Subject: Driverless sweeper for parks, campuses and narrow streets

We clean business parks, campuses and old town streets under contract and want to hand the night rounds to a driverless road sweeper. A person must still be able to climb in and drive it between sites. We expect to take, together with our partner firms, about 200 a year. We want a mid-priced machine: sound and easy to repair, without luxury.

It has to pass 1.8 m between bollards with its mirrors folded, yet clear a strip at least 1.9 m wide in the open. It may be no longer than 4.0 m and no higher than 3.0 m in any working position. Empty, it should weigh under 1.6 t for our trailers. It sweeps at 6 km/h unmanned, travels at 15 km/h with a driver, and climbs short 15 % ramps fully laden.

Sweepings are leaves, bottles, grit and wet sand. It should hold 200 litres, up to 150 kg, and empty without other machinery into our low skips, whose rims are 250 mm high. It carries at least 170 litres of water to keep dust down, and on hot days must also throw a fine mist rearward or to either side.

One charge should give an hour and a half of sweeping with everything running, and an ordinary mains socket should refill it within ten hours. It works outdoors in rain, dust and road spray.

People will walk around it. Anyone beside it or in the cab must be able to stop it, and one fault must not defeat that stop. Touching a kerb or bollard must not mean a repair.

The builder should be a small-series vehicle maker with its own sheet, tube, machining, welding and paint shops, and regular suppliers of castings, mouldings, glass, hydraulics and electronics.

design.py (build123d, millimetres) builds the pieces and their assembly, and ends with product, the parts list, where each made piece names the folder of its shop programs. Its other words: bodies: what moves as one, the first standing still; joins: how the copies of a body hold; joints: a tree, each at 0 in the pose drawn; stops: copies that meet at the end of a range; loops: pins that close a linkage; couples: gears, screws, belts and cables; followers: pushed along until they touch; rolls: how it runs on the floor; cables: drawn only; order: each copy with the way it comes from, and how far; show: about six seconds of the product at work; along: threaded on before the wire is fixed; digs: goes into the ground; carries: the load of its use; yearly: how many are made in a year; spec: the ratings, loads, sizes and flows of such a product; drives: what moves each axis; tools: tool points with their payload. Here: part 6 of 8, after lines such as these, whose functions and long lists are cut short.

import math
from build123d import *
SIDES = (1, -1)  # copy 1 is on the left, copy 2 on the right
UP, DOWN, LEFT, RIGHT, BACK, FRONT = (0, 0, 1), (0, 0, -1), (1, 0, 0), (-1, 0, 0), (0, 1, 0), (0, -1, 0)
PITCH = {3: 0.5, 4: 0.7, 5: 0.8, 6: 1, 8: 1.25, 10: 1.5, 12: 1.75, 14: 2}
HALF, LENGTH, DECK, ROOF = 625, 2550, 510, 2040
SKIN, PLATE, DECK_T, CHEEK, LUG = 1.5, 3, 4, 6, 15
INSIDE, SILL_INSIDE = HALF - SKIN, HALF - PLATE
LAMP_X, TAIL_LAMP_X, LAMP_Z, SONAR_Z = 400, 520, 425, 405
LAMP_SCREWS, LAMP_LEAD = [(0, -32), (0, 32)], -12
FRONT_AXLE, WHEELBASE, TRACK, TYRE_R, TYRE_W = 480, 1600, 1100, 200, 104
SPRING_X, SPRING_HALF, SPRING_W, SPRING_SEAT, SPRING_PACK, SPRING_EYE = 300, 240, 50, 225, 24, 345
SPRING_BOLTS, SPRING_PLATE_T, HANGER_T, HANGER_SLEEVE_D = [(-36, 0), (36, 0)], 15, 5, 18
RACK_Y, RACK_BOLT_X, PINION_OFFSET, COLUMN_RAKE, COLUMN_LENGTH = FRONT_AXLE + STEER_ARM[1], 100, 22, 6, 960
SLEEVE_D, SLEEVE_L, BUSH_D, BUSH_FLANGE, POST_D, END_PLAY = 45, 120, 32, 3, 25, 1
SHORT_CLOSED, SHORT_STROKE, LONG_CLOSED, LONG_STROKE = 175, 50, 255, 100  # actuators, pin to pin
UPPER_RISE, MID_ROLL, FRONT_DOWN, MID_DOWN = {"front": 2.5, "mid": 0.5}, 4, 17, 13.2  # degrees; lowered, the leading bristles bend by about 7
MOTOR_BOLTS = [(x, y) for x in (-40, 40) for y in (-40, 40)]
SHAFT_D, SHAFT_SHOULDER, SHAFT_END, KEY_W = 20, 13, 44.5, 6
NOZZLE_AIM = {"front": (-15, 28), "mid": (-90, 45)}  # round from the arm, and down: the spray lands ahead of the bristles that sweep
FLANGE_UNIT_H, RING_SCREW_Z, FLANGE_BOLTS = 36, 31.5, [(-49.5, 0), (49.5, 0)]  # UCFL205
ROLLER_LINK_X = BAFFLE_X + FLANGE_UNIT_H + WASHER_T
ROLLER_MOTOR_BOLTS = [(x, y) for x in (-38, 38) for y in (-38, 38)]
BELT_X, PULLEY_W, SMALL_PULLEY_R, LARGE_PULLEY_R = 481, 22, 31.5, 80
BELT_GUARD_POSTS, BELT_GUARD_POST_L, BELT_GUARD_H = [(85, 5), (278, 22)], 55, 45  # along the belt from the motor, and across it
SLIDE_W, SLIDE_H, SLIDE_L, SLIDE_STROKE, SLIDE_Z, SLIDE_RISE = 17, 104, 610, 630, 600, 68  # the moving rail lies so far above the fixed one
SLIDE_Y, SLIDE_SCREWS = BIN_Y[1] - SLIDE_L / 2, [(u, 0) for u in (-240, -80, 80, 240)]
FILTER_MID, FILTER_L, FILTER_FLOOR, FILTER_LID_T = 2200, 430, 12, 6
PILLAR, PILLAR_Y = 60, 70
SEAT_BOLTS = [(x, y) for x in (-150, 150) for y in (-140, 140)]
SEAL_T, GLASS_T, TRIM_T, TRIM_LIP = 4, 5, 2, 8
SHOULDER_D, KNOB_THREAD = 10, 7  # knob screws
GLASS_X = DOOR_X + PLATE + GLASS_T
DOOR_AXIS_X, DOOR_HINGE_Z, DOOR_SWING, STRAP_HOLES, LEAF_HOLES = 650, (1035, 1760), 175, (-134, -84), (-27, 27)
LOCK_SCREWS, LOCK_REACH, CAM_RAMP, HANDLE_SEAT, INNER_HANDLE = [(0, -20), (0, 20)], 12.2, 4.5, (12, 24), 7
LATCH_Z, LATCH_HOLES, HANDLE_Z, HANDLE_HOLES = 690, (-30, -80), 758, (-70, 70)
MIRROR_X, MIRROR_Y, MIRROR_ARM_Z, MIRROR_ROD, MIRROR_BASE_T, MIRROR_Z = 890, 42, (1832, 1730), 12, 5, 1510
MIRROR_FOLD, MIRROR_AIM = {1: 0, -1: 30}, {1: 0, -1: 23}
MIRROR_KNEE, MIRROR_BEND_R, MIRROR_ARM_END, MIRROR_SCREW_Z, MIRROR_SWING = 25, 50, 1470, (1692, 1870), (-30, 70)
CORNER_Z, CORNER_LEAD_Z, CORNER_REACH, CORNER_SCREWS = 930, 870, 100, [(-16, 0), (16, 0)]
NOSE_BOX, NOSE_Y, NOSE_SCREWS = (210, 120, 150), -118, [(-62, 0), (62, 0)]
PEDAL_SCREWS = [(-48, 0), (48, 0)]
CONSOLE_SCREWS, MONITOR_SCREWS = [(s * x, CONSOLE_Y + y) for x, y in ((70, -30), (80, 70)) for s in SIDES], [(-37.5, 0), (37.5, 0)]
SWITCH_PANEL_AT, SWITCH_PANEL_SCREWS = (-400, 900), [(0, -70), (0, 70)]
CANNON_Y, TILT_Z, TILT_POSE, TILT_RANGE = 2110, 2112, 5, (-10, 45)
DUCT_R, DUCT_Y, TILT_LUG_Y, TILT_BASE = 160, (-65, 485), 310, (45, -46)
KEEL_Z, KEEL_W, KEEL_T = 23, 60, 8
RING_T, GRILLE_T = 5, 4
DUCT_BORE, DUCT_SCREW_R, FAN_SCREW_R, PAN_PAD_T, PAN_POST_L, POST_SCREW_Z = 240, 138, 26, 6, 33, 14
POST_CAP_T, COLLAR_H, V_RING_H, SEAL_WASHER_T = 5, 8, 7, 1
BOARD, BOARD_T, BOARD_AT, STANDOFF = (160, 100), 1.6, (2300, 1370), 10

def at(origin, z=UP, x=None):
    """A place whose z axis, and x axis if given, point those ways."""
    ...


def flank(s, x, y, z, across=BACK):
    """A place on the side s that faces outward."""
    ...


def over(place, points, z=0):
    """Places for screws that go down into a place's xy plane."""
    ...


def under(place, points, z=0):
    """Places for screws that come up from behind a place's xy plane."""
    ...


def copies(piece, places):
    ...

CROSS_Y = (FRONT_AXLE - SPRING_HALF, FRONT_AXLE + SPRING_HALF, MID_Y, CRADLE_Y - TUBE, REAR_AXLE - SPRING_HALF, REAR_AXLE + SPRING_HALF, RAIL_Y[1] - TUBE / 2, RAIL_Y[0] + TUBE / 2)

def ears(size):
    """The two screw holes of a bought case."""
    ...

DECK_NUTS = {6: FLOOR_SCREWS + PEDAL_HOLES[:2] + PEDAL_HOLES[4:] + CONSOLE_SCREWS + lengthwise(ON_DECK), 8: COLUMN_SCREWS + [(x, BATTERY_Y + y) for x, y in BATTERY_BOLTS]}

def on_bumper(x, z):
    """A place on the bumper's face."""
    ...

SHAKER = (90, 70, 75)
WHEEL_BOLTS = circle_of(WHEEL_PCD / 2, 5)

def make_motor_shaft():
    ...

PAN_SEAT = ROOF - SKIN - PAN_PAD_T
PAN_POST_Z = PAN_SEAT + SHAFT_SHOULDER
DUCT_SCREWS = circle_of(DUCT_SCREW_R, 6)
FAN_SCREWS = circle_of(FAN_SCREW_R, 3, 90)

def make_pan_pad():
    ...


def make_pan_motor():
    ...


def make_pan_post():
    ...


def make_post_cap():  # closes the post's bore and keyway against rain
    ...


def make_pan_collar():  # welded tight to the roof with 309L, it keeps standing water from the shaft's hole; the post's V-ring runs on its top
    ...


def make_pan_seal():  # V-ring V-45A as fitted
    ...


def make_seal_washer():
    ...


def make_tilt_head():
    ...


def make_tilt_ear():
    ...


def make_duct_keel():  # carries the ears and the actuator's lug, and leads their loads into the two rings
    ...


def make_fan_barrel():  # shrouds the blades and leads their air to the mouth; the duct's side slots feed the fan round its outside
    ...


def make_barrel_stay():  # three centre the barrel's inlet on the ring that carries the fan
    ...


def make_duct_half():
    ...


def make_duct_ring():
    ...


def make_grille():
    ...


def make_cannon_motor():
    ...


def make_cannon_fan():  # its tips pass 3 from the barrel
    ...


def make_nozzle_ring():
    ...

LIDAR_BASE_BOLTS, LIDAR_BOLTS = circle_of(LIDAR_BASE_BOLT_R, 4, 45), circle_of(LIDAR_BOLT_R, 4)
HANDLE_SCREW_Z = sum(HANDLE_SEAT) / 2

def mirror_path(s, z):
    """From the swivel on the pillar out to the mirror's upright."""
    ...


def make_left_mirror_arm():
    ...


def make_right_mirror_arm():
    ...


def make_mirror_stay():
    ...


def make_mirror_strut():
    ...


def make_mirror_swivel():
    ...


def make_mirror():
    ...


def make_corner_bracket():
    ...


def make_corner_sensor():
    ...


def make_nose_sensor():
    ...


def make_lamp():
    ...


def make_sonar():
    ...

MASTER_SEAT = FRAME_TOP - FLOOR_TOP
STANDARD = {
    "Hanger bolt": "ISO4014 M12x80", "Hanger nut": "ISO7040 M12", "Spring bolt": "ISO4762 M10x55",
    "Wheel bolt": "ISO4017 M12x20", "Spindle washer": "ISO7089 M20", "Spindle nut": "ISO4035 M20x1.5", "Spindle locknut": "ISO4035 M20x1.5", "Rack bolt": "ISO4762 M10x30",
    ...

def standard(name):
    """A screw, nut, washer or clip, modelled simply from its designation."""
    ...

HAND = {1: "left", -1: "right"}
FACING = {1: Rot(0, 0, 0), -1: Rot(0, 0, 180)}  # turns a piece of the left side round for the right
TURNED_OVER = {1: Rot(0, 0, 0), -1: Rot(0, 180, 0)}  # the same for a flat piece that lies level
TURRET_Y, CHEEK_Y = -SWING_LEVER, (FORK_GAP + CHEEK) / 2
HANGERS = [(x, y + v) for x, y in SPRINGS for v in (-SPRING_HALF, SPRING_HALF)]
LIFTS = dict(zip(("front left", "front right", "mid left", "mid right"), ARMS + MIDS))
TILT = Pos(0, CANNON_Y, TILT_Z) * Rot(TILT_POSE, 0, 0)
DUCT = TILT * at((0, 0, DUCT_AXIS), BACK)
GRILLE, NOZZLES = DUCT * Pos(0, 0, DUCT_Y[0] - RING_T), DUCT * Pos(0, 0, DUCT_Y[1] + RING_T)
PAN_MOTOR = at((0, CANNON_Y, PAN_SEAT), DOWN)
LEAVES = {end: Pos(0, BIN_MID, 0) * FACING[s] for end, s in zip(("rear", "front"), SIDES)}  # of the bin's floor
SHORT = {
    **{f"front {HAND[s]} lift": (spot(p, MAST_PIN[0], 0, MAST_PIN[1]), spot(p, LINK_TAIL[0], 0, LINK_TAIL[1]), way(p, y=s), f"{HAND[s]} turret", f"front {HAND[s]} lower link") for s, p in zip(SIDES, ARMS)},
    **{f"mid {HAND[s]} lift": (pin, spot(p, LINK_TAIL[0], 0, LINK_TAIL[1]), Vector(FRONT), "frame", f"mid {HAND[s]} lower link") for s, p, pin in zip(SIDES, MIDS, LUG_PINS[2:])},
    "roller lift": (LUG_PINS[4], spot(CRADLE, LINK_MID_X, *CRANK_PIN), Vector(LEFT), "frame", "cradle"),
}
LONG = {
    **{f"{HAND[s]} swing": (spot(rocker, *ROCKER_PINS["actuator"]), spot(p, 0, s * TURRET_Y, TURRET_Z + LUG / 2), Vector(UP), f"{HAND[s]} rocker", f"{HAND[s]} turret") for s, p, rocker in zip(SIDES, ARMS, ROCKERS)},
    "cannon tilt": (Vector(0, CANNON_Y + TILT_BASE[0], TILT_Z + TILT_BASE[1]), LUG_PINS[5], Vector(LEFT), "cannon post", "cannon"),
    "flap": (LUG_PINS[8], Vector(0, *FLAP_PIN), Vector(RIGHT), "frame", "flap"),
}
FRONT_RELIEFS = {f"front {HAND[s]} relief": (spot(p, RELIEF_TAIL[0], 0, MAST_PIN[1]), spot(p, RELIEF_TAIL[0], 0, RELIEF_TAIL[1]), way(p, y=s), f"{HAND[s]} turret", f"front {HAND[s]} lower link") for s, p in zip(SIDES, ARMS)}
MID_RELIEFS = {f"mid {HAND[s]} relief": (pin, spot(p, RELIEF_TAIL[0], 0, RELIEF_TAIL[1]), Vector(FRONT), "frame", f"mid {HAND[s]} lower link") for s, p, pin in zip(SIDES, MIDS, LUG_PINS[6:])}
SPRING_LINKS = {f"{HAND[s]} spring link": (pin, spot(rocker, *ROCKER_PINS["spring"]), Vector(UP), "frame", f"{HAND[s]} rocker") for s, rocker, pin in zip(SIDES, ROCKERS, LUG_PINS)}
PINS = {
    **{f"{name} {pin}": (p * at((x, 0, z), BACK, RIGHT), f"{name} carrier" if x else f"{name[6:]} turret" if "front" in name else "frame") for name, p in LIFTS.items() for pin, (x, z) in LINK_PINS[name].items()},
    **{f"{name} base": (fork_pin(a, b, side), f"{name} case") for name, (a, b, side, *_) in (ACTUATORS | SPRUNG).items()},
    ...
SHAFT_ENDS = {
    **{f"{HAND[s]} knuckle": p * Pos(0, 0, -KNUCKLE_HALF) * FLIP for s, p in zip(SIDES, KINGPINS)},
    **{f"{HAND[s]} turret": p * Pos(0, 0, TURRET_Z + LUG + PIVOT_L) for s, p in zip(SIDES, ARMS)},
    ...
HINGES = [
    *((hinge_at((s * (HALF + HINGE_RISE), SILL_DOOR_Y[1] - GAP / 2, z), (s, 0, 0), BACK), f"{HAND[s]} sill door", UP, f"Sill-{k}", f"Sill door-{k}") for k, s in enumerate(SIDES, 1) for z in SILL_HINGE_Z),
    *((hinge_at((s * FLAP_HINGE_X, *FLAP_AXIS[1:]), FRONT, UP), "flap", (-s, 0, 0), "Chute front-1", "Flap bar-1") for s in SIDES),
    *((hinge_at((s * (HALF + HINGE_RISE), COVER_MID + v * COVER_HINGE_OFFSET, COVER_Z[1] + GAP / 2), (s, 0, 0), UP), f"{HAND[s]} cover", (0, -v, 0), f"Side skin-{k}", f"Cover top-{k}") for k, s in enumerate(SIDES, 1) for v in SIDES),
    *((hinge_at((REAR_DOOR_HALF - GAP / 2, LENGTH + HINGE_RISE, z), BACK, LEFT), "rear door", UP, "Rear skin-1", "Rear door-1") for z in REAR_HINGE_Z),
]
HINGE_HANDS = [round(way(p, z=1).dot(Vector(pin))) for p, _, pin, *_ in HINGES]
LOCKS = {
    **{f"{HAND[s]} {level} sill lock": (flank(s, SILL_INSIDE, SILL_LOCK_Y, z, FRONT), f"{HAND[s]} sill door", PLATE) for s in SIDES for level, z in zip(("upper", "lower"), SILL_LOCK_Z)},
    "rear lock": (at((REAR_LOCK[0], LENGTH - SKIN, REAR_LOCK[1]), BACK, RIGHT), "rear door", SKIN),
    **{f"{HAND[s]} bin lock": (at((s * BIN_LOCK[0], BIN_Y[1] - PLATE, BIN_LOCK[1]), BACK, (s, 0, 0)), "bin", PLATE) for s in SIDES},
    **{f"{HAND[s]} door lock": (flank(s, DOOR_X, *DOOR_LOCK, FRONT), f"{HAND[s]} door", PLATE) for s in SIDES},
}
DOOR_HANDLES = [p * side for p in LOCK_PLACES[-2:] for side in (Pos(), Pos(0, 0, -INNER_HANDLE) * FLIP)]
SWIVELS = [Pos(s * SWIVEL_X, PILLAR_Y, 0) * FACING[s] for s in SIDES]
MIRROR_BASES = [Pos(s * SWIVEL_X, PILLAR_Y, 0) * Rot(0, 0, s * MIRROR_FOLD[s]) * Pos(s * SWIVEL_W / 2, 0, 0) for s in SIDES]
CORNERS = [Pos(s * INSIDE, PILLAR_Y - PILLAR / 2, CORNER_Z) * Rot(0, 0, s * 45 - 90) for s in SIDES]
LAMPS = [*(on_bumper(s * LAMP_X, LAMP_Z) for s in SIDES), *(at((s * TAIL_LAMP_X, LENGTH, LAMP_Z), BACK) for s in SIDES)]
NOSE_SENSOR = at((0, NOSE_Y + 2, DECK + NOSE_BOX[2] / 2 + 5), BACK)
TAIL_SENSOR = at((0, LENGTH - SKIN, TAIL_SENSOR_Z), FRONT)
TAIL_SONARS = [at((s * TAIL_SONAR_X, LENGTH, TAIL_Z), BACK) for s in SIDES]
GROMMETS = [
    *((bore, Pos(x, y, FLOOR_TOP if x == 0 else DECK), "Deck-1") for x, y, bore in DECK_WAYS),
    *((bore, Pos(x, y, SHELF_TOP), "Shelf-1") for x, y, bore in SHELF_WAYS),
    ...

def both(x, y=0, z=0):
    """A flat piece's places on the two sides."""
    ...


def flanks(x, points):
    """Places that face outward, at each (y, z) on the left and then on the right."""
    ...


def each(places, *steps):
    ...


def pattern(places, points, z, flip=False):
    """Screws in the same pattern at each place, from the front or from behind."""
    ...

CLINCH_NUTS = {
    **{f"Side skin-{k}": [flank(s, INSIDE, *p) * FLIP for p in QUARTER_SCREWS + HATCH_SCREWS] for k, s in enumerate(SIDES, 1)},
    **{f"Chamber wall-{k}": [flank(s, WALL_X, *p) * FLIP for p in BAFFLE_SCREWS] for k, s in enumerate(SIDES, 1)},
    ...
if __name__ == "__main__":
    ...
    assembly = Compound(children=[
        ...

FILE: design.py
        *copies(make_mirror_swivel(), [p * Rot(0, 0, s * MIRROR_FOLD[s]) for s, p in zip(SIDES, SWIVELS)]),  # Mirror swivel
        *copies(make_left_mirror_arm(), [MIRROR_BASES[0] * Pos(0, 0, MIRROR_ARM_Z[0])]),  # Left mirror arm
        *copies(make_right_mirror_arm(), [MIRROR_BASES[1] * Pos(0, 0, MIRROR_ARM_Z[0])]),  # Right mirror arm
        *copies(make_mirror_stay(), [p * Pos(0, 0, MIRROR_ARM_Z[1]) * TURNED_OVER[s] for s, p in zip(SIDES, MIRROR_BASES)]),  # Mirror stay
        *copies(make_mirror_strut(), [p * Pos((Vector(mirror_path(s, 0)[1]) * 2 + Vector(mirror_path(s, 0)[2])) / 3) * Pos(0, 0, MIRROR_ARM_Z[1] + MIRROR_ROD / 2) for s, p in zip(SIDES, MIRROR_BASES)]),  # Mirror strut
        *copies(standard("Mirror screw"), flanks(INSIDE + MIRROR_BASE_T, [(PILLAR_Y, z) for z in MIRROR_SCREW_Z])),  # Mirror screw
        *copies(make_mirror(), [p * Pos(mirror_path(s, MIRROR_Z)[2]) * Rot(0, 0, s * MIRROR_AIM[s]) for s, p in zip(SIDES, MIRROR_BASES)]),  # Mirror
        *copies(make_corner_bracket(), CORNERS),  # Corner bracket
        *copies(make_corner_sensor(), each(CORNERS, Pos(CORNER_REACH, 0, -2))),  # Corner sensor
        *copies(make_nose_sensor(), [NOSE_SENSOR]),  # Nose sensor
        *copies(make_nose_sensor(), [TAIL_SENSOR]),  # Tail sensor
        *copies(standard("Sensor screw"), pattern(each(CORNERS, Pos(CORNER_REACH, 0, 0)), CORNER_SCREWS, 0) + under(NOSE_SENSOR, NOSE_SCREWS, 2) + under(TAIL_SENSOR, NOSE_SCREWS, SKIN)),  # Sensor screw
        *copies(make_lamp(), LAMPS[:2]),  # Amber lamp
        *copies(make_lamp(), LAMPS[2:]),  # Tail lamp
        *copies(standard("Lamp screw"), pattern(LAMPS, LAMP_SCREWS, 12)),  # Lamp screw
        *copies(make_sonar(), [on_bumper(0, SONAR_Z), *TAIL_SONARS]),  # Sonar

        *copies(standard("Sonar nut"), under(on_bumper(0, SONAR_Z), [(0, 0)], PLATE + 0.09) + pattern(TAIL_SONARS, [(0, 0)], PLATE, flip=True)),  # Sonar nut
        # mist cannon
        *copies(make_pan_pad(), [Pos(0, CANNON_Y, PAN_SEAT)]),  # Pan pad
        *copies(make_pan_motor(), [PAN_MOTOR]),  # Pan motor
        *copies(make_motor_shaft(), [PAN_MOTOR]),  # Pan shaft
        *copies(make_seal_washer(), over(Pos(0, CANNON_Y, 0), MOTOR_BOLTS, ROOF)),  # Seal washer
        *copies(standard("Pan screw"), over(Pos(0, CANNON_Y, 0), MOTOR_BOLTS, ROOF + SEAL_WASHER_T)),  # Pan screw
        *copies(make_pan_collar(), [Pos(0, CANNON_Y, ROOF)]),  # Pan collar
        *copies(make_pan_seal(), [Pos(0, CANNON_Y, ROOF + COLLAR_H)]),  # Pan seal
        *copies(make_pan_post(), [Pos(0, CANNON_Y, PAN_POST_Z)]),  # Pan post
        *copies(make_post_cap(), [Pos(0, CANNON_Y, PAN_POST_Z + PAN_POST_L)]),  # Post cap
        *copies(standard("Post screw"), [flank(-1, SHAFT_D / 2 + 12, CANNON_Y, PAN_POST_Z + POST_SCREW_Z)]),  # Post screw
        *copies(make_tilt_head(), [Pos(0, CANNON_Y, TILT_Z)]),  # Tilt head
        *copies(make_tilt_ear(), [TILT * p for p in both(CHEEK_Y)]),  # Tilt ear
        *copies(make_duct_half(), [DUCT * Pos(0, 0, sum(DUCT_Y) / 2) * FACING[s] for s in SIDES]),  # Duct half
        *copies(make_duct_ring(), [GRILLE, NOZZLES * Pos(0, 0, -RING_T)]),  # Duct ring
        *copies(make_duct_keel(), [TILT * at((0, 0, KEEL_Z + KEEL_T / 2), BACK)]),  # Duct keel
        *copies(make_fan_barrel(), [DUCT]),  # Fan barrel
        *copies(make_barrel_stay(), [DUCT * Rot(0, 0, 30 + 120 * k) for k in range(3)]),  # Barrel stay
        *copies(make_grille(), [GRILLE * Pos(0, 0, -GRILLE_T)]),  # Grille
        *copies(make_cannon_motor(), [GRILLE]),  # Cannon motor
        *copies(make_cannon_fan(), [GRILLE]),  # Cannon fan
        *copies(make_nozzle_ring(), [NOZZLES]),  # Nozzle ring
        *copies(standard("Fan motor screw"), under(GRILLE, FAN_SCREWS, GRILLE_T)),  # Fan motor screw
        *copies(standard("Duct screw"), under(GRILLE, DUCT_SCREWS, GRILLE_T) + over(NOZZLES, DUCT_SCREWS[::2], GRILLE_T)),  # Duct screw
    ])


# ---------------------------------------------------------------- Pieces

GREY, GREEN, BLACK, ZINC = "#6f6c78 paint", "#b9d63c paint", "black paint", "zinc steel"
S235, S355, DC01, C45 = "mild steel S235", "structural steel S355", "steel DC01", "steel C45"


def made(material, finish, names):
    return {name: {"folder": name.lower().replace(" ", "_"), "material": material, "finish": finish} for name in names.split(", ")}


def bought(what, finish, grams, material="steel", threads=()):
    return {"bought": what, "finish": finish, "material": material, "grams": grams, **({"threads": list(threads)} if threads else {})}


def thread(d, start, end, male=False, pitch=None):
    return {"male": male, "d": d, "pitch": pitch or PITCH[d], "from": list(start), "to": list(end)}


def tapped(d, points, z0, z1):
    return [thread(d, (x, y, z0), (x, y, z1)) for x, y in points]


AXLE = "drive axle with 3 kW 48 V 1500 rpm induction motor, encoder, spring-applied parking brake, 16:1 gearbox, differential and hydraulic drums"
STEERING_GEAR, STEERING_COLUMN = "rack and pinion steering gear with boots", "steering column with 12 V 220 W CAN motor, 16:1 worm gearbox, angle and torque sensors and a sliding cardan shaft with a pinch-bolt yoke"
SHORT_UNIT, LONG_UNIT = (f"linear actuator 48 V 40 W, 1500 N (4000 N at rest), {stroke} mm stroke, self-locking lead screw, end switches, Hall counter and CAN driver" for stroke in (SHORT_STROKE, LONG_STROKE))
DISC_UNIT, PAN_UNIT = "brushless geared motor 48 V 150 W, 25:1, 110 rpm, with driver, sealed bearings and shaft seal", "worm-geared motor 48 V 20 W, 20 Nm, IP65, with shaft seal, limit switches, encoder and CAN driver"
ROLLER_UNIT, DUST_UNIT, MIST_UNIT = "brushless motor 48 V 1500 W, 1500 rpm, with driver", "centrifugal fan with brushless motor 48 V 600 W, 2800 rpm, with CAN driver", "axial fan with brushless motor 48 V 450 W, 2800 rpm, IP65, with CAN driver"
WHEEL_UNIT, LIDAR_UNIT, STRUT_UNIT = "wheel with solid tyre 4.00-8 on a split rim", "16-line lidar 12 V 12 W", "gas spring, 240 mm stroke, 350 N"
LOCK_UNIT = "quarter-turn cam lock with detent and ramped cam, 700 N"
FRONT_RELIEF_UNIT, MID_RELIEF_UNIT = (f"gas spring with forks, 50 mm stroke, {force} N" for force in (270, 150))
SPRING_LINK_UNIT = "self-centring spring link with forks, 700 N preload, 1300 N at its stops 27 mm either way"
SLIDE_UNIT = f"telescopic slide {SLIDE_H} x {SLIDE_W} x {SLIDE_L}, {SLIDE_STROKE} mm stroke, 2400 N, with wipers, end stops and a detent at each end"
MASTER_UNIT = "tandem master cylinder, bore 15.9, with hardened push rod, return spring and reservoir"
BRAKE_PEDAL_UNIT = "floor brake pedal with cast aluminium tread, hardened steel roller, return spring, stops and two-channel Hall sensor"
SHAFT_THREAD = tapped(8, [(0, 0)], -SHAFT_END, 20 - SHAFT_END)

PIECES = {
    **made(S235, GREY, "Deck, Bumper, Sill, Step, Tail plate, Sill door, Pillar, Door post, Body post, Cant rail, Roof bow, Header, Pillar foot, Post foot, Pad, Keeper, Seat base, Pedestal, Pan pad, Strut stud, Strut post, Seat lid"),
    **made(S235, GREY, "Rail, Cross member, Sill rail, Outrigger, Spring hanger, Damper bracket, Fork ear, Mid web, Swing bracket, Swing stop, Actuator post, Actuator lug, Mid cheek, Chamber wall, Chute back, Chute mouth"),
    **made(S235, GREY, "Leg, Shelf beam, Bearer, Shelf, Bin rail, Tank stop, Filter lid, Baffle, Stop block, Flap bar, Pivot sleeve, Box back, Bin handle, Bin trough, Bin front, Bin back, Tank side stop"),
    **made(S235, GREY, "Bin floor, Bin saddle, Hook stud, Hook tube, Flap lever, Windscreen ledge, Closing plate, Lacing bar, Cable post, Hinge rail, Rear door rail, Rear door stile"),
    **made(S235, BLACK, "Windscreen rail, Windscreen stile"),
    **made(DC01, GREY, "Side skin, Roof, Bulkhead, Rear skin, Rear door, Fascia, Cap front, Crown face, Cap top, Cap back, Soffit, Pedestal end, Corner bracket, Nose box, Chute front, Filter wall, Box cover, Belt guard"),
    **made(DC01, GREEN, "Cover top, Cover middle, Cover bottom, Lower panel, Hatch"),
    **made(S235, GREEN, "Cover end"),
    **made(DC01, "#c9ccd0 paint", "Duct half, Fan barrel"),
    **made(S235, "#c9ccd0 paint", "Duct ring, Duct keel, Barrel stay"),
    **made("stainless steel 304", "stainless steel", "Pan collar"),
    **made(S235, "#3d4650 paint", "Grille, Console, Console foot"),
    **made(S235, BLACK, "Door frame, Left mirror arm, Right mirror arm, Mirror stay, Mirror strut, Pan post, Post cap, Tilt head, Tilt ear"),
    **made(S235, "#55555c paint", "Turret, Turret cheek, Mast, Front carrier, Mid carrier, Mid rear carrier, Arm web, Motor plate"),
    **made(S355, "#55555c paint", "Upper link, Lower link, Arm post, Rocker, Bin hook, Front hook, Hook lever"),
    **made(S355, BLACK, "Axle beam, Knuckle, Knuckle lug, Steering arm, Spring plate"),
    **made("alloy steel 42CrMo4", BLACK, "Spindle"),
    **made(S235, ZINC, "Guard, End washer, Skirt strip, Flap strip, Tank strap, Crank link, Motor link, Roller spacer"),
    **made(C45, ZINC, "Pin, Kingpin, Front hub, Disc hub, Cross shaft, Roller shaft, Motor pulley, Hanger sleeve, Hook shaft"),
    **made("aluminium 6061-T6", "aluminium", "Roller pulley"),
    **made("aluminium 6061-T6", GREY, "Lidar base"),
    **made("aluminium 5052-H32", "aluminium", "Floor"),
    **made("rubber NR", "#a3242c rubber", "Skirt, Flap"),
    **made("HDPE", "white plastic", "Tank"),
    **made("FR4", "green plastic", "Relay board"),
    **{name: {"bought": designation} for name, designation in STANDARD.items()},
    "Hanger bolt": bought("hexagon bolt ISO 4014 M12 x 80, 8.8", ZINC, 86, threads=[thread(12, (0, 0, -50), (0, 0, -80), True)]),
    "Hinge pin": bought("weld-on hinge 80 x 16", "#4a4a50 paint", 75),
    "Hinge socket": bought("weld-on hinge 80 x 16", "#4a4a50 paint", 55),
    "Other-hand hinge pin": bought("weld-on hinge 80 x 16, other hand", "#4a4a50 paint", 75),
    "Other-hand hinge socket": bought("weld-on hinge 80 x 16, other hand", "#4a4a50 paint", 55),
    "Lock body": bought(LOCK_UNIT, BLACK, 70, "zinc", tapped(4, LOCK_SCREWS, 0, -10)),
    "Lock cam": bought(LOCK_UNIT, BLACK, 70),
    "Door cam": bought(LOCK_UNIT, BLACK, 95),
    "Heavy clinch nut": bought("self-clinching nut M8", ZINC, 4, threads=tapped(8, [(0, 0)], -1.4, 5.5)),
    "Rivet nut": bought("knurled thin-head rivet nut M6", ZINC, 4, threads=tapped(6, [(0, 0)], -5, -14)) | {"set": True},
    "Pivot bush": bought("flanged sintered bronze bush 25 x 32 x 28", "bronze", 75, "bronze"),
    "Link bush": bought("sintered bronze bush 12 x 16 x 15", "bronze", 10, "bronze"),
    "Short actuator": bought(SHORT_UNIT, "aluminium", 750, "aluminium"),
    "Short rod": bought(SHORT_UNIT, "chrome", 200),
    "Long actuator": bought(LONG_UNIT, "#3a3a3e paint", 850, "aluminium"),
    "Long rod": bought(LONG_UNIT, "chrome", 280),
    "Front relief tube": bought(FRONT_RELIEF_UNIT, BLACK, 170),
    "Front relief rod": bought(FRONT_RELIEF_UNIT, "chrome", 110),
    "Mid relief tube": bought(MID_RELIEF_UNIT, BLACK, 170),
    "Mid relief rod": bought(MID_RELIEF_UNIT, "chrome", 110),
    "Spring link": bought(SPRING_LINK_UNIT, BLACK, 1000),
    "Spring link rod": bought(SPRING_LINK_UNIT, "chrome", 440),
    "Bearing cone": bought("tapered roller bearing 30205", "steel", 105),
    "Bearing cup": bought("tapered roller bearing 30205", "steel", 50),
    "Hub seal": bought("shaft seal 35 x 52 x 7", "black rubber", 12, "rubber NBR"),
    "Hub cap": bought("rubber-cased grease cap 52", "black rubber", 35, "rubber NBR"),
    "Rim": bought(WHEEL_UNIT, "#4b4a4c paint", 3800),
    "Tyre": bought(WHEEL_UNIT, "#3b302e rubber", 11000, "rubber NR"),
    "Drive axle": bought(AXLE, BLACK, 62000, threads=tapped(10, [(s * SPRING_X + x, y) for s in SIDES for x, y in SPRING_BOLTS], SPRING_SEAT - TYRE_R, 2)),
    "Half shaft": bought(AXLE, "steel", 7000, threads=tapped(12, WHEEL_BOLTS, 0, -20)),
    "Leaf spring": bought("slipper leaf spring, 4 leaves 50 x 6, 600 kg, with centre bolt and bronze-bushed eye 18", BLACK, 4300),
    "Damper": bought("telescopic damper with rubber-bushed eyes 12", BLACK, 950),
    "Rack housing": bought(STEERING_GEAR, BLACK, 1700, "aluminium"),
    "Rack": bought(STEERING_GEAR, "steel", 1500),
    "Pinion": bought(STEERING_GEAR, "steel", 240),
    "Tie rod": bought("tie rod, 208 mm", BLACK, 430),
    "Column": bought(STEERING_COLUMN, "black plastic", 7500, "aluminium"),
    "Column shaft": bought(STEERING_COLUMN, "steel", 2300, threads=tapped(8, [(0, 0)], COLUMN_LENGTH, COLUMN_LENGTH - 20)),
    "Steering wheel": bought("steering wheel 360", "black plastic", 1300, "PP"),
    "Disc motor": bought(DISC_UNIT, "#3c3a3e paint", 4600, "aluminium", tapped(8, MOTOR_BOLTS, 0, 18)),
    "Disc shaft": bought(DISC_UNIT, "steel", 300, threads=SHAFT_THREAD),
    "Front disc": bought("disc brush 680, polypropylene bristles", "#2b2d30 plastic", 4500, "PP"),
    "Mid disc": bought("disc brush 500 on a back of 150, polypropylene bristles", "#2b2d30 plastic", 1800, "PP"),
    "Disc washer": bought("wide washer ISO 7093 M8, 8.4 x 24 x 2", ZINC, 6),
    **{name: bought(f"flat spray nozzle 80 degrees, angled {NOZZLE_AIM[kind][1]} down, with a hose inlet, on a stem with an M6 stud", "brass", 130, "brass", [thread(6, (0, 0, 0), (0, 0, -CHEEK), True)])
       for name, kind in (("Spray nozzle", "front"), ("Mid spray nozzle", "mid"))},
    "Key": bought("parallel key DIN 6885 A 8 x 7 x 14", "steel", 5),
    "Roller key": bought("parallel key DIN 6885 A 8 x 7 x 28", "steel", 11),
    "Flange housing": bought("flange bearing unit UCFL205", "#2f5a8a paint", 480, "cast iron"),
    "Flange ring": bought("flange bearing unit UCFL205", "steel", 140, threads=[thread(6, (0, 17, RING_SCREW_Z), (0, POST_D / 2, RING_SCREW_Z))]),
    "Roller": bought("roller brush 320 x 780, nylon bristles on a hollow core with keyed steel hubs", "#c9c25a plastic", 8000, "PA6"),
    "Roller motor": bought(ROLLER_UNIT, BLACK, 9600, "aluminium", tapped(10, ROLLER_MOTOR_BOLTS, 0, 22)),
    "Roller motor shaft": bought(ROLLER_UNIT, "steel", 370, threads=tapped(8, [(0, 0)], ROLLER_LINK_X - BELT_X - PULLEY_W / 2 + 0.5, ROLLER_LINK_X - BELT_X - PULLEY_W / 2 + 20.5)),
    "Belt": bought("V-belt XPZ 1112", "black rubber", 80, "rubber"),
    "Guard spacer": bought("hexagon spacer M6 x 55, male and female", ZINC, 62, threads=[thread(6, (0, 0, 0), (0, 0, -12), True), thread(6, (0, 0, BELT_GUARD_POST_L), (0, 0, BELT_GUARD_POST_L - 12))]),
    "Slide rail": bought(SLIDE_UNIT, ZINC, 900, threads=tapped(6, SLIDE_SCREWS, 0, 12)),
    "Slide runner": bought(SLIDE_UNIT, ZINC, 2600),
    "Bin buffer": bought("self-adhesive rubber strip 260 x 20 x 10", "black rubber", 60, "rubber NR"),
    "Mouth gasket": bought("self-adhesive hollow EPDM profile 14 x 11, 40 N a metre at 8, joined to a frame", "black rubber", 90, "rubber EPDM"),
    "Rim gasket": bought("self-adhesive hollow EPDM profile 14 x 11 with a slip coat, 40 N a metre at 8, joined to a frame", "black rubber", 135, "rubber EPDM"),
    "Floor seal": bought("self-adhesive EPDM sponge strip 16 x 6, joined to a frame", "black foam", 40, "foam"),
    "Filter cushion": bought("self-adhesive soft EPDM sponge ring 358 x 330 x 8", "black foam", 20, "foam"),
    "Fan spacer": bought("spacer sleeve 10 x 6.4 x 15", ZINC, 5),
    "Filter": bought("pleated polyester filter cartridge 324 x 430, 6 m2, with a tapped steel floor", "white plastic", 4200, "polyester", tapped(6, ears(SHAKER), FILTER_FLOOR - FILTER_L, 2 - FILTER_L)),
    "Dust fan": bought(DUST_UNIT, "#3c3a3e paint", 7000),
    "Dust fan wheel": bought(DUST_UNIT, "aluminium", 900, "aluminium"),
    "Shaker": bought("vibration motor 48 V 200 W with CAN driver", "#2f5a8a paint", 2400, "aluminium"),
    "Tank cap": bought("vented push-in rubber tank cap 50", "black rubber", 110, "rubber EPDM"),
    "Tank pad": bought("self-adhesive rubber pad 54 x 30 x 5", "black rubber", 9, "rubber EPDM"),
    "Tank outlet": bought("push-in rubber tank outlet 33.5 with strainer and hose tail", "black rubber", 50, "rubber EPDM"),
    "Pump": bought("diaphragm pump 48 V 100 W, 8 bar, with CAN driver and two solenoid valves", "black plastic", 3000, "PA6"),
    "Manifold": bought("water manifold with one inlet and four outlets for 8 mm hose", "black plastic", 110, "PA6"),
    "Battery": bought("lithium iron phosphate battery 51.2 V 200 Ah with protection, thermistors and CAN", "#2a2c30 paint", 105000),
    "Brake unit": bought("two-circuit brake pressure unit 12 V 300 W with CAN; the pedal's pressure passes through it without power", "aluminium", 5500, "aluminium"),
    "Master cylinder": bought(MASTER_UNIT, "aluminium", 900, "aluminium", tapped(6, PEDAL_SCREWS, MASTER_SEAT, MASTER_SEAT - 10)),
    "Push rod": bought(MASTER_UNIT, "steel", 65),
    "Buffer battery": bought("sealed lead battery 12 V 18 Ah in a holder, with a 100 A fuse", "black plastic", 5800, "ABS"),
    "Steering relay": bought("power relay 12 V 70 A", "black plastic", 90, "PBT-GF30"),
    "Charger": bought("sealed double-insulated charger 58 V 25 A with mains inlet, fuses and an interlock contact", "aluminium", 4200, "aluminium"),
    "Computer": bought("driving computer 12 V 90 W with satellite receiver, inertial unit and 4G", "#2a2c30 paint", 4000, "aluminium"),
    "Safety controller": bought("two-channel safety controller 12 V 5 W with radio stop receiver", "yellow plastic", 600, "PC"),
    "Traction controller": bought("induction motor controller 48 V 250 A with brake output", "aluminium", 2800, "aluminium"),
    "Converter": bought("isolated converter 48 V to 12 V, 100 A, with fused outlets", "aluminium", 2000, "aluminium"),
    "Main fuse": bought("fuse holder with fuses of 300 A, 40 A and 2 A", "black plastic", 260, "PBT-GF30"),
    "Fuse block": bought("covered fuse block 48 V with a minus bar, a CAN hub and five fused sockets for power and CAN", "black plastic", 350, "PBT-GF30"),
    "Contactor": bought("contactor 48 V 300 A, 12 V coil, with a mirror contact", "black plastic", 550, "PBT-GF30"),
    "Key contactor": bought("two-pole contactor 100 A, 48 V coil", "black plastic", 450, "PBT-GF30"),
    "Precharge unit": bought("precharge relay 48 V 10 A, 12 V coil, with a 10 ohm 50 W resistor and a thermal cut-out", "aluminium", 180, "aluminium"),
    "Isolator": bought("lockable rotary battery isolator 60 V 350 A", "#c0281e plastic", 380, "PBT-GF30"),
    "Cab hub": bought("vehicle Ethernet switch and I/O module 12 V 5 W, with six fused ports and three two-channel pedal inputs", "#2a2c30 paint", 550, "aluminium"),
    "Fuse box": bought("sealed fuse box 48 V 100 A with a CAN inlet and thirteen keyed sockets for power and CAN", "black plastic", 900, "PBT-GF30"),
    "Box seal": bought("self-adhesive soft EPDM foam strip 14 x 17", "black foam", 25, "foam"),
    "Cable entry": bought("self-adhesive slit cable entry block for ten leads", "black rubber", 70, "rubber EPDM"),
    **{f"Grommet {bore}": bought(f"push-in cable grommet, {bore} mm bore", "black rubber", bore / 8, "rubber EPDM") for bore, *_ in GROMMETS},
    "Roof grommet": bought("push-in cable grommet 34 for two leads of 8 mm", "black rubber", 14, "rubber EPDM"),
    "Board spacer": bought("hexagon spacer M3 x 10, male and female", "brass", 2, "brass", [thread(3, (0, 0, 0), (0, 0, -5), True), thread(3, (0, 0, STANDOFF), (0, 0, 3))]),
    "Monitor": bought("7 inch Ethernet touch screen 12 V 8 W", "black plastic", 700, "ABS", tapped(5, MONITOR_SCREWS, 0, 15)),
    "Pedal base": bought("floor pedal with return spring, stops and two-channel Hall sensor", BLACK, 450),
    "Pedal": bought("floor pedal with return spring, stops and two-channel Hall sensor", "black plastic", 220, "PA6-GF30"),
    "Brake pedal base": bought(BRAKE_PEDAL_UNIT, BLACK, 720),
    "Brake pedal": bought(BRAKE_PEDAL_UNIT, BLACK, 450, "aluminium"),
    "Seat": bought("driver's seat on rails", "black plastic", 12000, "PP", tapped(8, SEAT_BOLTS, 0, 20)),
    "Switch panel": bought("CAN switch panel 12 V with a hard-wired 48 V key switch and two-channel stop button", "black plastic", 900, "ABS", tapped(6, SWITCH_PANEL_SCREWS, 0, 14)),
    "Lidar": bought(LIDAR_UNIT, "aluminium", 500, "aluminium", tapped(5, LIDAR_BOLTS, 0, 10)),
    "Lidar window": bought(LIDAR_UNIT, "#173e5c plastic", 370, "PC"),
    "Aerial": bought("satellite aerial 150 on an M12 stud", "white plastic", 380, "ASA", [thread(12, (0, 0, 0), (0, 0, -14), True)]),
    "Radio aerial": bought("4G puck aerial 56 with a gasket, on an M12 stud", "#6f6c78 plastic", 90, "ASA", [thread(12, (0, 0, 0), (0, 0, -14), True)]),
    "Display": bought("LED message display 12 V 30 W", "#1d1b24 plastic", 1400, "PC"),
    "Windscreen": bought("toughened windscreen 6 mm, curved", "clear", 23200, "glass"),
    "Windscreen bond": bought("two-part polyurethane direct-glazing adhesive with glass and paint primers, bead 24 x 4", "black rubber", 570, "polyurethane"),
    "Windscreen seal": bought("self-adhesive EPDM gap trim 10 x 5, joined to a frame", "black rubber", 265, "rubber EPDM"),
    **{f"{hand.title()} {pane} trim": bought("self-adhesive EPDM edge trim 10 x 7, joined to a frame", "black rubber", grams, "rubber EPDM") for hand in HAND.values() for pane, grams in (("door", 145), ("quarter", 85))},
    "Door glass": bought("toughened door glass 5 mm", "clear", 12400, "glass"),
    "Quarter glass": bought("toughened quarter glass 5 mm", "clear", 3100, "glass"),
    "Door seal": bought("self-adhesive hollow EPDM profile 12 x 6, 40 N a metre at 4, joined to a door frame", "black rubber", 120, "rubber EPDM"),
    "Quarter seal": bought("self-adhesive soft EPDM foam strip 5.5 mm, joined to a window frame", "black foam", 80, "foam"),
    "Hatch seal": bought("self-adhesive soft EPDM foam strip 5.5 mm, joined to a hatch frame", "black foam", 55, "foam"),
    "Door leaf": bought("strap hinge for glass doors, with friction", "#2d2d31 paint", 300, "zinc", [thread(6, (HALF - DOOR_AXIS_X, 0, v), (HALF - DOOR_AXIS_X + 14, 0, v)) for v in LEAF_HOLES]),
    "Door strap": bought("strap hinge for glass doors, with friction", "#2d2d31 paint", 450, "zinc", [thread(6, (GLASS_X - DOOR_AXIS_X, u, 0), (GLASS_X - DOOR_AXIS_X + 12, u, 0)) for u in STRAP_HOLES]),
    "Door handle": bought("lever handle for a cam lock", "black plastic", 60, "PA6-GF30", [thread(5, (0, 16, HANDLE_SCREW_Z), (0, 5.05, HANDLE_SCREW_Z))]),
    "Wing handle": bought("wing handle for a cam lock", "black plastic", 25, "PA6-GF30", [thread(5, (0, 16, HANDLE_SCREW_Z), (0, 5.05, HANDLE_SCREW_Z))]),
    "Door knob": bought("steel-faced knob for a magnetic door holder, M6", "black plastic", 30, "PA6", tapped(6, [(0, 0)], 0, 17)),
    "Door holder": bought("magnetic door holder 120 N, M6", "black plastic", 60, "PA6", tapped(6, [(0, 0)], 0, 17)),
    "Glass button": bought("glazing button M6 with a soft face and a shoulder 10 x 9", "black plastic", 10, "PA6", [thread(6, (0, 0, -GLASS_T - SEAL_T), (0, 0, -GLASS_T - SEAL_T - KNOB_THREAD), True)]),
    "Door button": bought("glazing button M6 with a soft face and a shoulder 10 x 5", "black plastic", 10, "PA6", [thread(6, (0, 0, -GLASS_T), (0, 0, -GLASS_T - KNOB_THREAD), True)]),
    "Hatch knob": bought("knurled knob M6 with a shoulder 10 x 6", "black plastic", 10, "PA6", [thread(6, (0, 0, -2 - SEAL_T), (0, 0, -2 - SEAL_T - KNOB_THREAD), True)]),
    "Stop button": bought("two-channel mushroom stop button, 22 mm", "#e0581c plastic", 60, "PA6", [thread(22, (0, 0, 0), (0, 0, -14), True, 1)]),
    "Stop collar": bought("legend collar for a stop button", "yellow plastic", 5, "PC"),
    "Button nut": bought("ring nut M22 x 1", "black plastic", 3, "PA6", [thread(22, (0, 0, 0), (0, 0, 6), False, 1)]),
    "Latch body": bought("turn latch with detent", "stainless steel", 260, "zinc", tapped(6, [(v, 0) for v in LATCH_HOLES], 0, 10)),
    "Latch lever": bought("turn latch with detent", "#4a4a50 paint", 90, "zinc"),
    "Cover handle": bought("bow handle 140, M6", "#3c3a3e paint", 110, "aluminium", tapped(6, [(u, 0) for u in HANDLE_HOLES], 0, 12)),
    "Strut tube": bought(STRUT_UNIT, BLACK, 380),
    "Strut rod": bought(STRUT_UNIT, "chrome", 210),
    "Mirror foot": bought("mirror swivel with friction and detent", BLACK, 330),
    "Mirror swivel": bought("mirror swivel with friction and detent", BLACK, 190),
    "Mirror": bought("mirror head 320 x 165 with a clamp for 12 mm rod", "black plastic", 800, "ABS"),
    "Corner sensor": bought("blind-spot lidar 12 V 7 W", "#4a3a40 plastic", 300, "aluminium", tapped(5, CORNER_SCREWS, 0, -10)),
    "Nose sensor": bought("forward radar and camera 12 V 10 W", "black plastic", 700, "aluminium", tapped(5, NOSE_SCREWS, 0, 12)),
    "Tail sensor": bought("rearward radar and wide-angle camera 12 V 10 W, with a reversing sounder", "black plastic", 700, "aluminium", tapped(5, NOSE_SCREWS, 0, 12)),
    "Amber lamp": bought("round LED lamp 96, amber, 12 V 3 W", "#e0601a plastic", 110, "PC"),
    "Tail lamp": bought("round LED lamp 96, red, 12 V 3 W", "#b01818 plastic", 110, "PC"),
    "Sonar": bought("ultrasonic sensor M20, 12 V", "#a01828 plastic", 40, "PBT-GF30", [thread(20, (0, 0, 0), (0, 0, -28), True, 1.5)]),
    "Pan motor": bought(PAN_UNIT, BLACK, 2200, "aluminium", tapped(8, MOTOR_BOLTS, 0, 18)),
    "Pan shaft": bought(PAN_UNIT, "steel", 300),
    "Pan seal": bought("V-ring V-45A", "black rubber", 4, "rubber NBR"),
    "Seal washer": bought("bonded sealing washer M8, 8.7 x 14 x 1", ZINC, 1),
    "Cannon motor": bought(MIST_UNIT, BLACK, 2600, "aluminium", tapped(5, FAN_SCREWS, 0, 12)),
    "Cannon fan": bought(MIST_UNIT, "black plastic", 400, "PA6-GF30"),
    "Nozzle ring": bought("mist ring with eight nozzles and a wire guard, G1/4 inlet", "stainless steel", 600, "stainless steel 304"),
}


# ---------------------------------------------------------------- Bodies

def of(name, *numbers):
    return [f"{name}-{k}" for k in numbers]


def run(name, count, batch=1):
    """The batch-th set of count copies."""
    return of(name, *range(count * (batch - 1) + 1, count * batch + 1))


def kit(k, names):
    """Copy k of each of these pieces."""
    return [f"{name}-{k}" for name in names.split(", ")]


def xyz(v):
    return [round(c, 9) for c in v]


PAIR = [(k, s, HAND[s]) for k, s in enumerate(SIDES, 1)]
PIN_NO, END_NO, LOCK_NO = ({name: k for k, name in enumerate(table, 1)} for table in (PINS, SHAFT_ENDS, LOCKS))
UNIT_KINDS = {
    "Short actuator, Short rod": SHORT, "Long actuator, Long rod": LONG,
    "Front relief tube, Front relief rod": FRONT_RELIEFS, "Mid relief tube, Mid relief rod": MID_RELIEFS, "Spring link, Spring link rod": SPRING_LINKS,
}
UNITS = {name: kit(k, names) for names, table in UNIT_KINDS.items() for k, name in enumerate(table, 1)}
HINGE_KITS = [kit(HINGE_HANDS[:k].count(hand), "Hinge pin, Hinge socket" if hand == 1 else "Other-hand hinge pin, Other-hand hinge socket") for k, hand in enumerate(HINGE_HANDS, 1)]
LOCK_KITS = {name: of("Lock body", k) + (of("Lock cam", k) if "door" not in name else of("Door cam", k + 2 - len(LOCKS))) for name, k in LOCK_NO.items()}
WING_KITS = {name: of("Wing handle", k) + of("Lever screw", k + len(DOOR_HANDLES)) for name, k in LOCK_NO.items() if "door" not in name}
NUT_SHEETS = [sheet for sheet, places in CLINCH_NUTS.items() for _ in places]
NUTS = {sheet: [f"Clinch nut-{k}" for k, name in enumerate(NUT_SHEETS, 1) if name == sheet] for sheet in CLINCH_NUTS}
NUTS["Deck-1"] += run("Heavy clinch nut", len(DECK_NUTS[8]))
GROMMET_NAMES = [f"Grommet {bore}-{sum(g[0] == bore for g in GROMMETS[:k])}" for k, (bore, *_) in enumerate(GROMMETS, 1)]
PEDAL_KITS = {"flap pedal": kit(1, "Pedal base, Pedal"), "brake pedal": kit(1, "Brake pedal base, Brake pedal"), "drive pedal": kit(2, "Pedal base, Pedal")}
SADDLE_LUGS = of("Actuator lug", 10, 11, 12, 13)
BODIES = {
    "frame": ["Deck-1"],  # the axles ride on their leaf springs, but count with the frame
    "steering shaft": kit(1, "Column shaft, Pinion, Pinion screw, Pinion nut, Steering wheel"),
    "rack": ["Rack-1"],
    "cradle": kit(1, "Cross shaft, Crank link, Motor link, Roller motor, Belt, Belt guard") + run("Key", 2) + run("Flange ring", 2) + run("Ring screw", 2) + run("Flange housing", 2, 2) + run("Bearing bolt", 4)
    + run("Link washer", 2) + run("Roller motor screw", 4) + run("Motor washer", 4) + run("Guard spacer", 2) + run("Guard screw", 2),
    "roller": kit(1, "Roller, Roller shaft, Roller pulley") + run("Roller key", 2) + run("Flange ring", 2, 2) + run("Ring screw", 2, 2) + run("Roller spacer", 2),
    "roller motor": kit(1, "Roller motor shaft, Motor pulley"),
    "flap": kit(1, "Flap bar, Flap lever, Flap, Flap strip") + run("Flap screw", 4) + NUTS["Flap bar-1"],
    "bin": kit(1, "Bin trough, Bin front, Bin back, Bin handle, Bin saddle, Hook tube") + run("Slide rail", 2, 2) + run("Bin screw", 8) + run("Hook stud", 3) + run("Hook clip", 3) + run("Bin buffer", 4) + SADDLE_LUGS,
    **{f"{end} bin floor": kit(k, "Bin floor, Floor seal") + run("Fork ear", 4, k + 3) + of("Hook stud", k + 3) for k, end in enumerate(LEAVES, 1)},
    "front hook": kit(1, "Hook shaft, Front hook, Hook lever"),
    "bin hook": ["Bin hook-1"],
    "push rod": ["Push rod-1"],
    "rear door": ["Rear door-1", *run("Rear door rail", 2), *run("Rear door stile", 2)],
    "cannon post": kit(1, "Pan shaft, Pan post, Post cap, Pan seal, Post screw, Tilt head"),
    "cannon": kit(1, "Grille, Cannon motor, Nozzle ring, Duct keel, Fan barrel") + run("Barrel stay", 3) + run("Duct half", 2) + run("Duct ring", 2) + run("Tilt ear", 2) + run("Duct screw", 9) + run("Fan motor screw", 3) + ["Actuator lug-6"],
    "cannon fan": ["Cannon fan-1"],
    **{name: [tread] for name, (_, tread) in PEDAL_KITS.items()},
}
for k, s, hand in PAIR:
    BODIES |= {
        f"{hand} knuckle": kit(k, "Knuckle, Steering arm, Spindle, Kingpin, Spindle washer, Spindle nut, Spindle locknut") + run("Knuckle lug", 2, k) + run("Bearing cone", 2, k),
        f"{hand} tie rod": of("Tie rod", k),
        f"front {hand} wheel": kit(k, "Front hub, Hub seal, Hub cap, Rim, Tyre") + run("Bearing cup", 2, k) + run("Wheel bolt", 5, k),
        f"rear {hand} wheel": of("Half shaft", k) + kit(k + 2, "Rim, Tyre") + run("Wheel bolt", 5, k + 2),
        f"{hand} turret": kit(k, "Turret, Arm post, Mast") + run("Turret cheek", 2, k),
        f"{hand} rocker": of("Rocker", k),
        f"{hand} runner": of("Slide runner", k),
        f"{hand} dust fan": of("Dust fan wheel", k),
        f"{hand} sill door": of("Sill door", k),
        f"{hand} door": kit(k, "Door frame, Door glass, Door knob, Knob screw") + run("Door strap", 2, k) + run("Strap screw", 4, k) + run("Door button", 2, k) + NUTS[f"Door frame-{k}"] + [f"{hand.title()} door trim-1"],
        f"{hand} cover": kit(k, "Cover top, Cover middle, Cover bottom, Cover handle") + of("Hinge rail", k + 2) + run("Cover end", 2, k) + run("Handle screw", 2, k) + run("Strut stud", 4, k)[1::2] + run("Strut clip", 4, k)[1::2],
        f"{hand} mirror": kit(k, "Mirror swivel, Mirror stay, Mirror strut, Mirror") + [f"{hand.title()} mirror arm-1"],
        f"{hand} latch": of("Latch lever", k),
    }
# Each gas spring: its number, its name and its side
GAS_SPRINGS = [(2 * k - 1 + n, f"{end} {hand} strut", s) for k, s, hand in PAIR for n, end in enumerate(("front", "rear"))]
for n, name, _ in GAS_SPRINGS:
    BODIES |= {name: of("Strut tube", n), f"{name} rod": of("Strut rod", n)}
# Each disc brush: its number, its name, its place, the body that carries it, its kind, its number among that kind and the angle that lowers it
BRUSHES = [(n, name, p, f"{name[6:]} turret" if n < 3 else "frame", name.split()[0].title(), 2 - n % 2, FRONT_DOWN if n < 3 else MID_DOWN) for n, (name, p) in enumerate(LIFTS.items(), 1)]
CARRIERS = {n: run("Front carrier", 2, k) if kind == "Front" else kit(k, "Mid carrier, Mid rear carrier") for n, _, _, _, kind, k, _ in BRUSHES}
for n, name, _, _, kind, k, _ in BRUSHES:
    BODIES |= {
        f"{name} lower link": of("Lower link", n) + run("Link bush", 4, n)[::2],
        f"{name} upper link": of("Upper link", n) + run("Link bush", 4, n)[1::2],
        f"{name} carrier": CARRIERS[n] + kit(k, "Arm web, Spray nozzle" if kind == "Front" else "Mid spray nozzle") + kit(n, "Motor plate, Disc motor") + run("Motor screw", 4, n) + ["Guard-1"] * (n == 1),
        f"{name} disc": kit(n, "Disc shaft, Disc hub") + of(f"{kind} disc", k) + run("Disc washer", 3, n) + run("Disc screw", 3, n),
    }
for name, (tube, ram) in UNITS.items():
    BODIES |= {f"{name} case": [tube], f"{name} rod": [ram]}
for name, (_, body) in PINS.items():
    BODIES.setdefault(body, []).extend(kit(PIN_NO[name], "Pin, Pin clip"))
for name, k in END_NO.items():
    BODIES[name if name in BODIES else name.rpartition(" ")[0]] += kit(k, "End washer, End screw")
for halves, (_, body, *_) in zip(HINGE_KITS, HINGES):
    BODIES[body] += halves[1:]
for name, (_, body, _) in LOCKS.items():
    BODIES[body] += LOCK_KITS[name][:1] + run("Lock screw", 2, LOCK_NO[name])
    BODIES[name] = LOCK_KITS[name][1:] + WING_KITS.get(name, [])
for k, s, hand in PAIR:
    BODIES[f"{hand} door lock"] += run("Door handle", 2, k) + run("Lever screw", 2, k)


# ---------------------------------------------------------------- Joins

def join(how, piece, others):
    return [[piece, other, how] for other in others]


def weld(piece, others):
    return join("weld", piece, others)


JOINS = [
    *weld("Deck-1", run("Cross member", 8) + run("Leg", 6) + run("Damper bracket", 8) + kit(1, "Bumper, Tail plate, Nose box")),
    *weld("Cross member-3", run("Mid cheek", 4) + run("Mid web", 2) + of("Actuator lug", 3, 4, 7, 8)),
    *weld("Cross member-4", ["Actuator lug-9"]),

    *weld("Flap bar-1", ["Flap lever-1"]),
    *weld("Rail-1", ["Actuator lug-5"]),
    *weld("Chute mouth-1", kit(1, "Chute front, Chute back, Shelf")),
    *weld("Closing plate-1", kit(1, "Deck, Chute back") + run("Chamber wall", 2)),
    *weld("Filter wall-1", ["Filter wall-2", "Lacing bar-6"]),
    *weld("Filter wall-2", run("Lacing bar", 5)),
    *weld("Bin trough-1", kit(1, "Bin front, Bin back, Bin saddle")),
    *weld("Bin back-1", ["Bin handle-1", *run("Hook stud", 3)]),
    *weld("Bin saddle-1", SADDLE_LUGS),
    *weld("Hook tube-1", kit(1, "Bin front, Bin back")),
    *join("glue", "Bin saddle-1", run("Bin buffer", 4)),
    *(j for k in (1, 2) for j in weld(f"Bin floor-{k}", of("Hook stud", k + 3) + run("Fork ear", 4, k + 3)) + join("glue", f"Floor seal-{k}", of("Bin floor", k))),
    ["Column shaft-1", "Pinion-1", "clamp"],
    *(j for k in range(1, 5) for j in weld(f"Spring plate-{k}", run("Fork ear", 2, k + 2))),
    *weld("Roof-1", run("Roof bow", 5) + kit(1, "Cap back, Pan collar")),
    *weld("Bulkhead-1", ["Seat base-1", "Roof bow-2", *of("Pad", 3, 5)]),
    *weld("Rear skin-1", ["Keeper-3", "Roof bow-5", "Hinge rail-5"]),
    *weld("Rear door-1", run("Rear door rail", 2) + run("Rear door stile", 2)),
    *(j for rail in run("Rear door rail", 2) for j in weld(rail, run("Rear door stile", 2))),
    *weld("Fascia-1", kit(1, "Cap front, Soffit")),
    *weld("Cap front-1", kit(1, "Crown face, Cap top, Cap back")),
    *weld("Windscreen rail-1", ["Windscreen ledge-1", *run("Pillar", 2)]),
    *weld("Windscreen rail-2", ["Soffit-1", *run("Pillar", 2)]),
    *(j for k in (1, 2) for j in weld(f"Windscreen stile-{k}", run("Windscreen rail", 2) + of("Pillar", k))),
    *weld("Cap top-1", kit(1, "Crown face, Cap back, Pedestal")),
    *weld("Pedestal-1", run("Pedestal end", 2)),
    *weld("Pan pad-1", of("Roof bow", 3, 4)),
    *weld("Pan post-1", kit(1, "Post cap, Tilt head")),
    *weld("Post cap-1", ["Tilt head-1"]),
    ["Pan seal-1", "Pan post-1", "press"],
    *weld("Duct keel-1", ["Actuator lug-6", *run("Tilt ear", 2), *run("Duct ring", 2)]),
    *weld("Fan barrel-1", ["Duct ring-2", *run("Barrel stay", 3)]),
    *weld("Duct ring-1", run("Barrel stay", 3)),
    *weld("Duct half-1", ["Duct half-2", *run("Duct ring", 2)]),
    *weld("Duct half-2", run("Duct ring", 2)),
    *(j for k, (_, y) in enumerate(HANGERS, 1) for j in weld(f"Spring hanger-{k}", of("Cross member", CROSS_Y.index(y) + 1))),
    *(j for (pin, socket), (*_, post, leaf) in zip(HINGE_KITS, HINGES) for j in weld(pin, [post]) + weld(socket, [leaf])),
    *(j for k in range(1, 5) for j in join("press", f"Pivot sleeve-{k}", run("Pivot bush", 2, k))),
    *(j for k in range(1, 5) for j in join("press", f"Lower link-{k}", run("Link bush", 4, k)[::2]) + join("press", f"Upper link-{k}", run("Link bush", 4, k)[1::2])),
    *(j for n, plates in CARRIERS.items() for j in weld(f"Motor plate-{n}", plates)),
    *join("press", "Tank-1", kit(1, "Tank cap, Tank outlet")),
    *weld("Shelf-1", run("Tank stop", 2) + run("Tank side stop", 2) + ["Cable post-1"]),
    *weld("Console-1", ["Console foot-1"]),
    *(j for sheet, nuts in NUTS.items() for j in join("press", sheet, nuts)),  # clinched: the sheet flows into the nut's groove
    *(j for k in (1, 2) for j in join("crimp", f"Pillar-{k}", run("Rivet nut", 2, k))),
    *(j for n, *_ in GAS_SPRINGS for j in weld(f"Strut stud-{2 * n - 1}", of("Pad", n + 2)) + weld(f"Strut stud-{2 * n}", of("Cover end", n))),
    ["Roof grommet-1", "Roof-1", "press"],
    *join("glue", "Windscreen bond-1", ["Windscreen-1", *run("Windscreen rail", 2), *run("Windscreen stile", 2)]),
    ["Windscreen seal-1", "Windscreen-1", "glue"],
    *([name, wall, "press"] for name, (*_, wall) in zip(GROMMET_NAMES, GROMMETS)),
    ["Mouth gasket-1", "Chute mouth-1", "glue"],
    ["Rim gasket-1", "Shelf-1", "glue"],
    ["Box seal-1", "Shelf-1", "glue"],
    ["Cable entry-1", "Box back-1", "glue"],
]
for k, s, hand in PAIR:
    arm = f"{hand.title()} mirror arm-1"
    JOINS += [
        *weld(f"Rail-{k}", run("Cross member", 8) + run("Outrigger", 5, k) + kit(1, "Deck, Tail plate") + of("Swing bracket", k) + run("Damper bracket", 2, k) + run("Damper bracket", 2, k + 2)),
        *weld(f"Sill rail-{k}", run("Outrigger", 5, k) + kit(k, "Sill, Keeper") + ["Deck-1"]),
        *weld(f"Sill-{k}", of("Step", k) + kit(1, "Bumper, Tail plate")),
        *weld(f"Swing bracket-{k}", ["Cross member-8", *kit(k, "Pivot sleeve, Swing stop")]),
        *weld(f"Actuator post-{k}", ["Cross member-1", *run("Fork ear", 2, k)]),
        *weld(f"Actuator post-{k + 2}", ["Cross member-2", f"Actuator lug-{k}"]),
        *weld(f"Mid web-{k}", run("Mid cheek", 2, k)),
        *weld(f"Chamber wall-{k}", ["Cross member-4", *kit(1, "Deck, Chute front, Chute back, Chute mouth, Shelf")]),
        *weld(f"Shelf beam-{k}", run("Leg", 3, k) + run("Bearer", 2) + ["Shelf-1"]),
        *join("glue", f"Filter-{k}", run("Filter cushion", 2, k)),
        *join("glue", f"Tank stop-{k}", run("Tank pad", 4, k)[::2]),
        *join("glue", f"Tank side stop-{k}", run("Tank pad", 4, k)[1::2]),
        *weld(f"Filter wall-{k}", kit(1, "Shelf, Filter lid")),
        *weld(f"Baffle-{k}", of("Stop block", k)),
        *weld(f"Pivot sleeve-{k + 2}", ["Axle beam-1"]),
        *weld(f"Knuckle-{k}", kit(k, "Spindle, Steering arm") + run("Knuckle lug", 2, k)),
        *weld(f"Arm web-{k}", CARRIERS[k]),
        *weld(f"Turret-{k}", kit(k, "Arm post, Mast") + run("Turret cheek", 2, k)),
        *weld(f"Pillar-{k}", kit(k, "Cant rail, Side skin, Pillar foot, Corner bracket") + kit(1, "Header, Fascia")),
        *weld(f"Cant rail-{k}", run("Roof bow", 5) + kit(k, "Door post, Side skin") + of("Body post", k, k + 2) + ["Roof-1"]),
        *weld(f"Side skin-{k}", kit(k, "Door post, Pad, Lower panel, Hinge rail") + of("Body post", k, k + 2) + ["Seat base-1"]),
        *weld(f"Body post-{k}", [f"Post foot-{k}", "Bulkhead-1"]),
        *weld(f"Body post-{k + 2}", [f"Post foot-{k + 2}", "Rear skin-1"]),
        *weld(f"Door post-{k}", ["Seat base-1"]),
        *(j for plank in kit(k, "Cover top, Cover middle, Cover bottom") for j in weld(plank, run("Cover end", 2, k))),
        *weld(f"Cover middle-{k}", kit(k, "Cover top, Cover bottom")),
        *weld(f"Hinge rail-{k + 2}", of("Cover top", k) + run("Cover end", 2, k)),
        *weld(f"Strut post-{k}", of("Pad", 2 * k + 2) + of("Body post", k + 2)),
        *weld(arm, kit(k, "Mirror swivel, Mirror stay, Mirror strut")),
        *weld(f"Mirror stay-{k}", kit(k, "Mirror swivel, Mirror strut")),
        *join("press", f"Front hub-{k}", run("Bearing cup", 2, k) + kit(k, "Hub seal, Hub cap")),
        *join("glue", f"Side skin-{k}", kit(k, "Door seal, Quarter seal, Hatch seal")),
        [f"Door glass-{k}", f"Door frame-{k}", "glue"],
        *([f"{hand.title()} {pane} trim-1", f"{pane.title()} glass-{k}", "glue"] for pane in ("door", "quarter")),
        [f"Mirror-{k}", arm, "clamp"],
    ]


# ---------------------------------------------------------------- Joints and drives

def hinge(name, on, moves, point, axis, span=None, **more):
    return {"name": name, "type": "hinge", "on": on, "moves": moves, "at": xyz(point), "axis": xyz(axis), **({"range": xyz(span)} if span else {}), **{word: value for word, value in more.items() if value}}


def slide(name, on, moves, point, axis, span, **more):
    return hinge(name, on, moves, point, Vector(axis).normalized(), span, **more) | {"type": "slide"}


def loop(a, b, point, axis):
    return {"between": [a, b], "at": xyz(point), "axis": xyz(axis)}


def drive(joint, by, rated, peak, speed, brake=False, **more):
    return {"joint": joint, "by": by, "rated": rated, "peak": peak, "speed": speed, "brake": brake, **more}


def stroke(base, tip, point, axis, angle):
    """How much longer an actuator is once the body at its tip has turned by that angle."""
    return (Vector(point) + (tip - point).rotate(Axis((0, 0, 0), axis), angle) - base).length - (tip - base).length
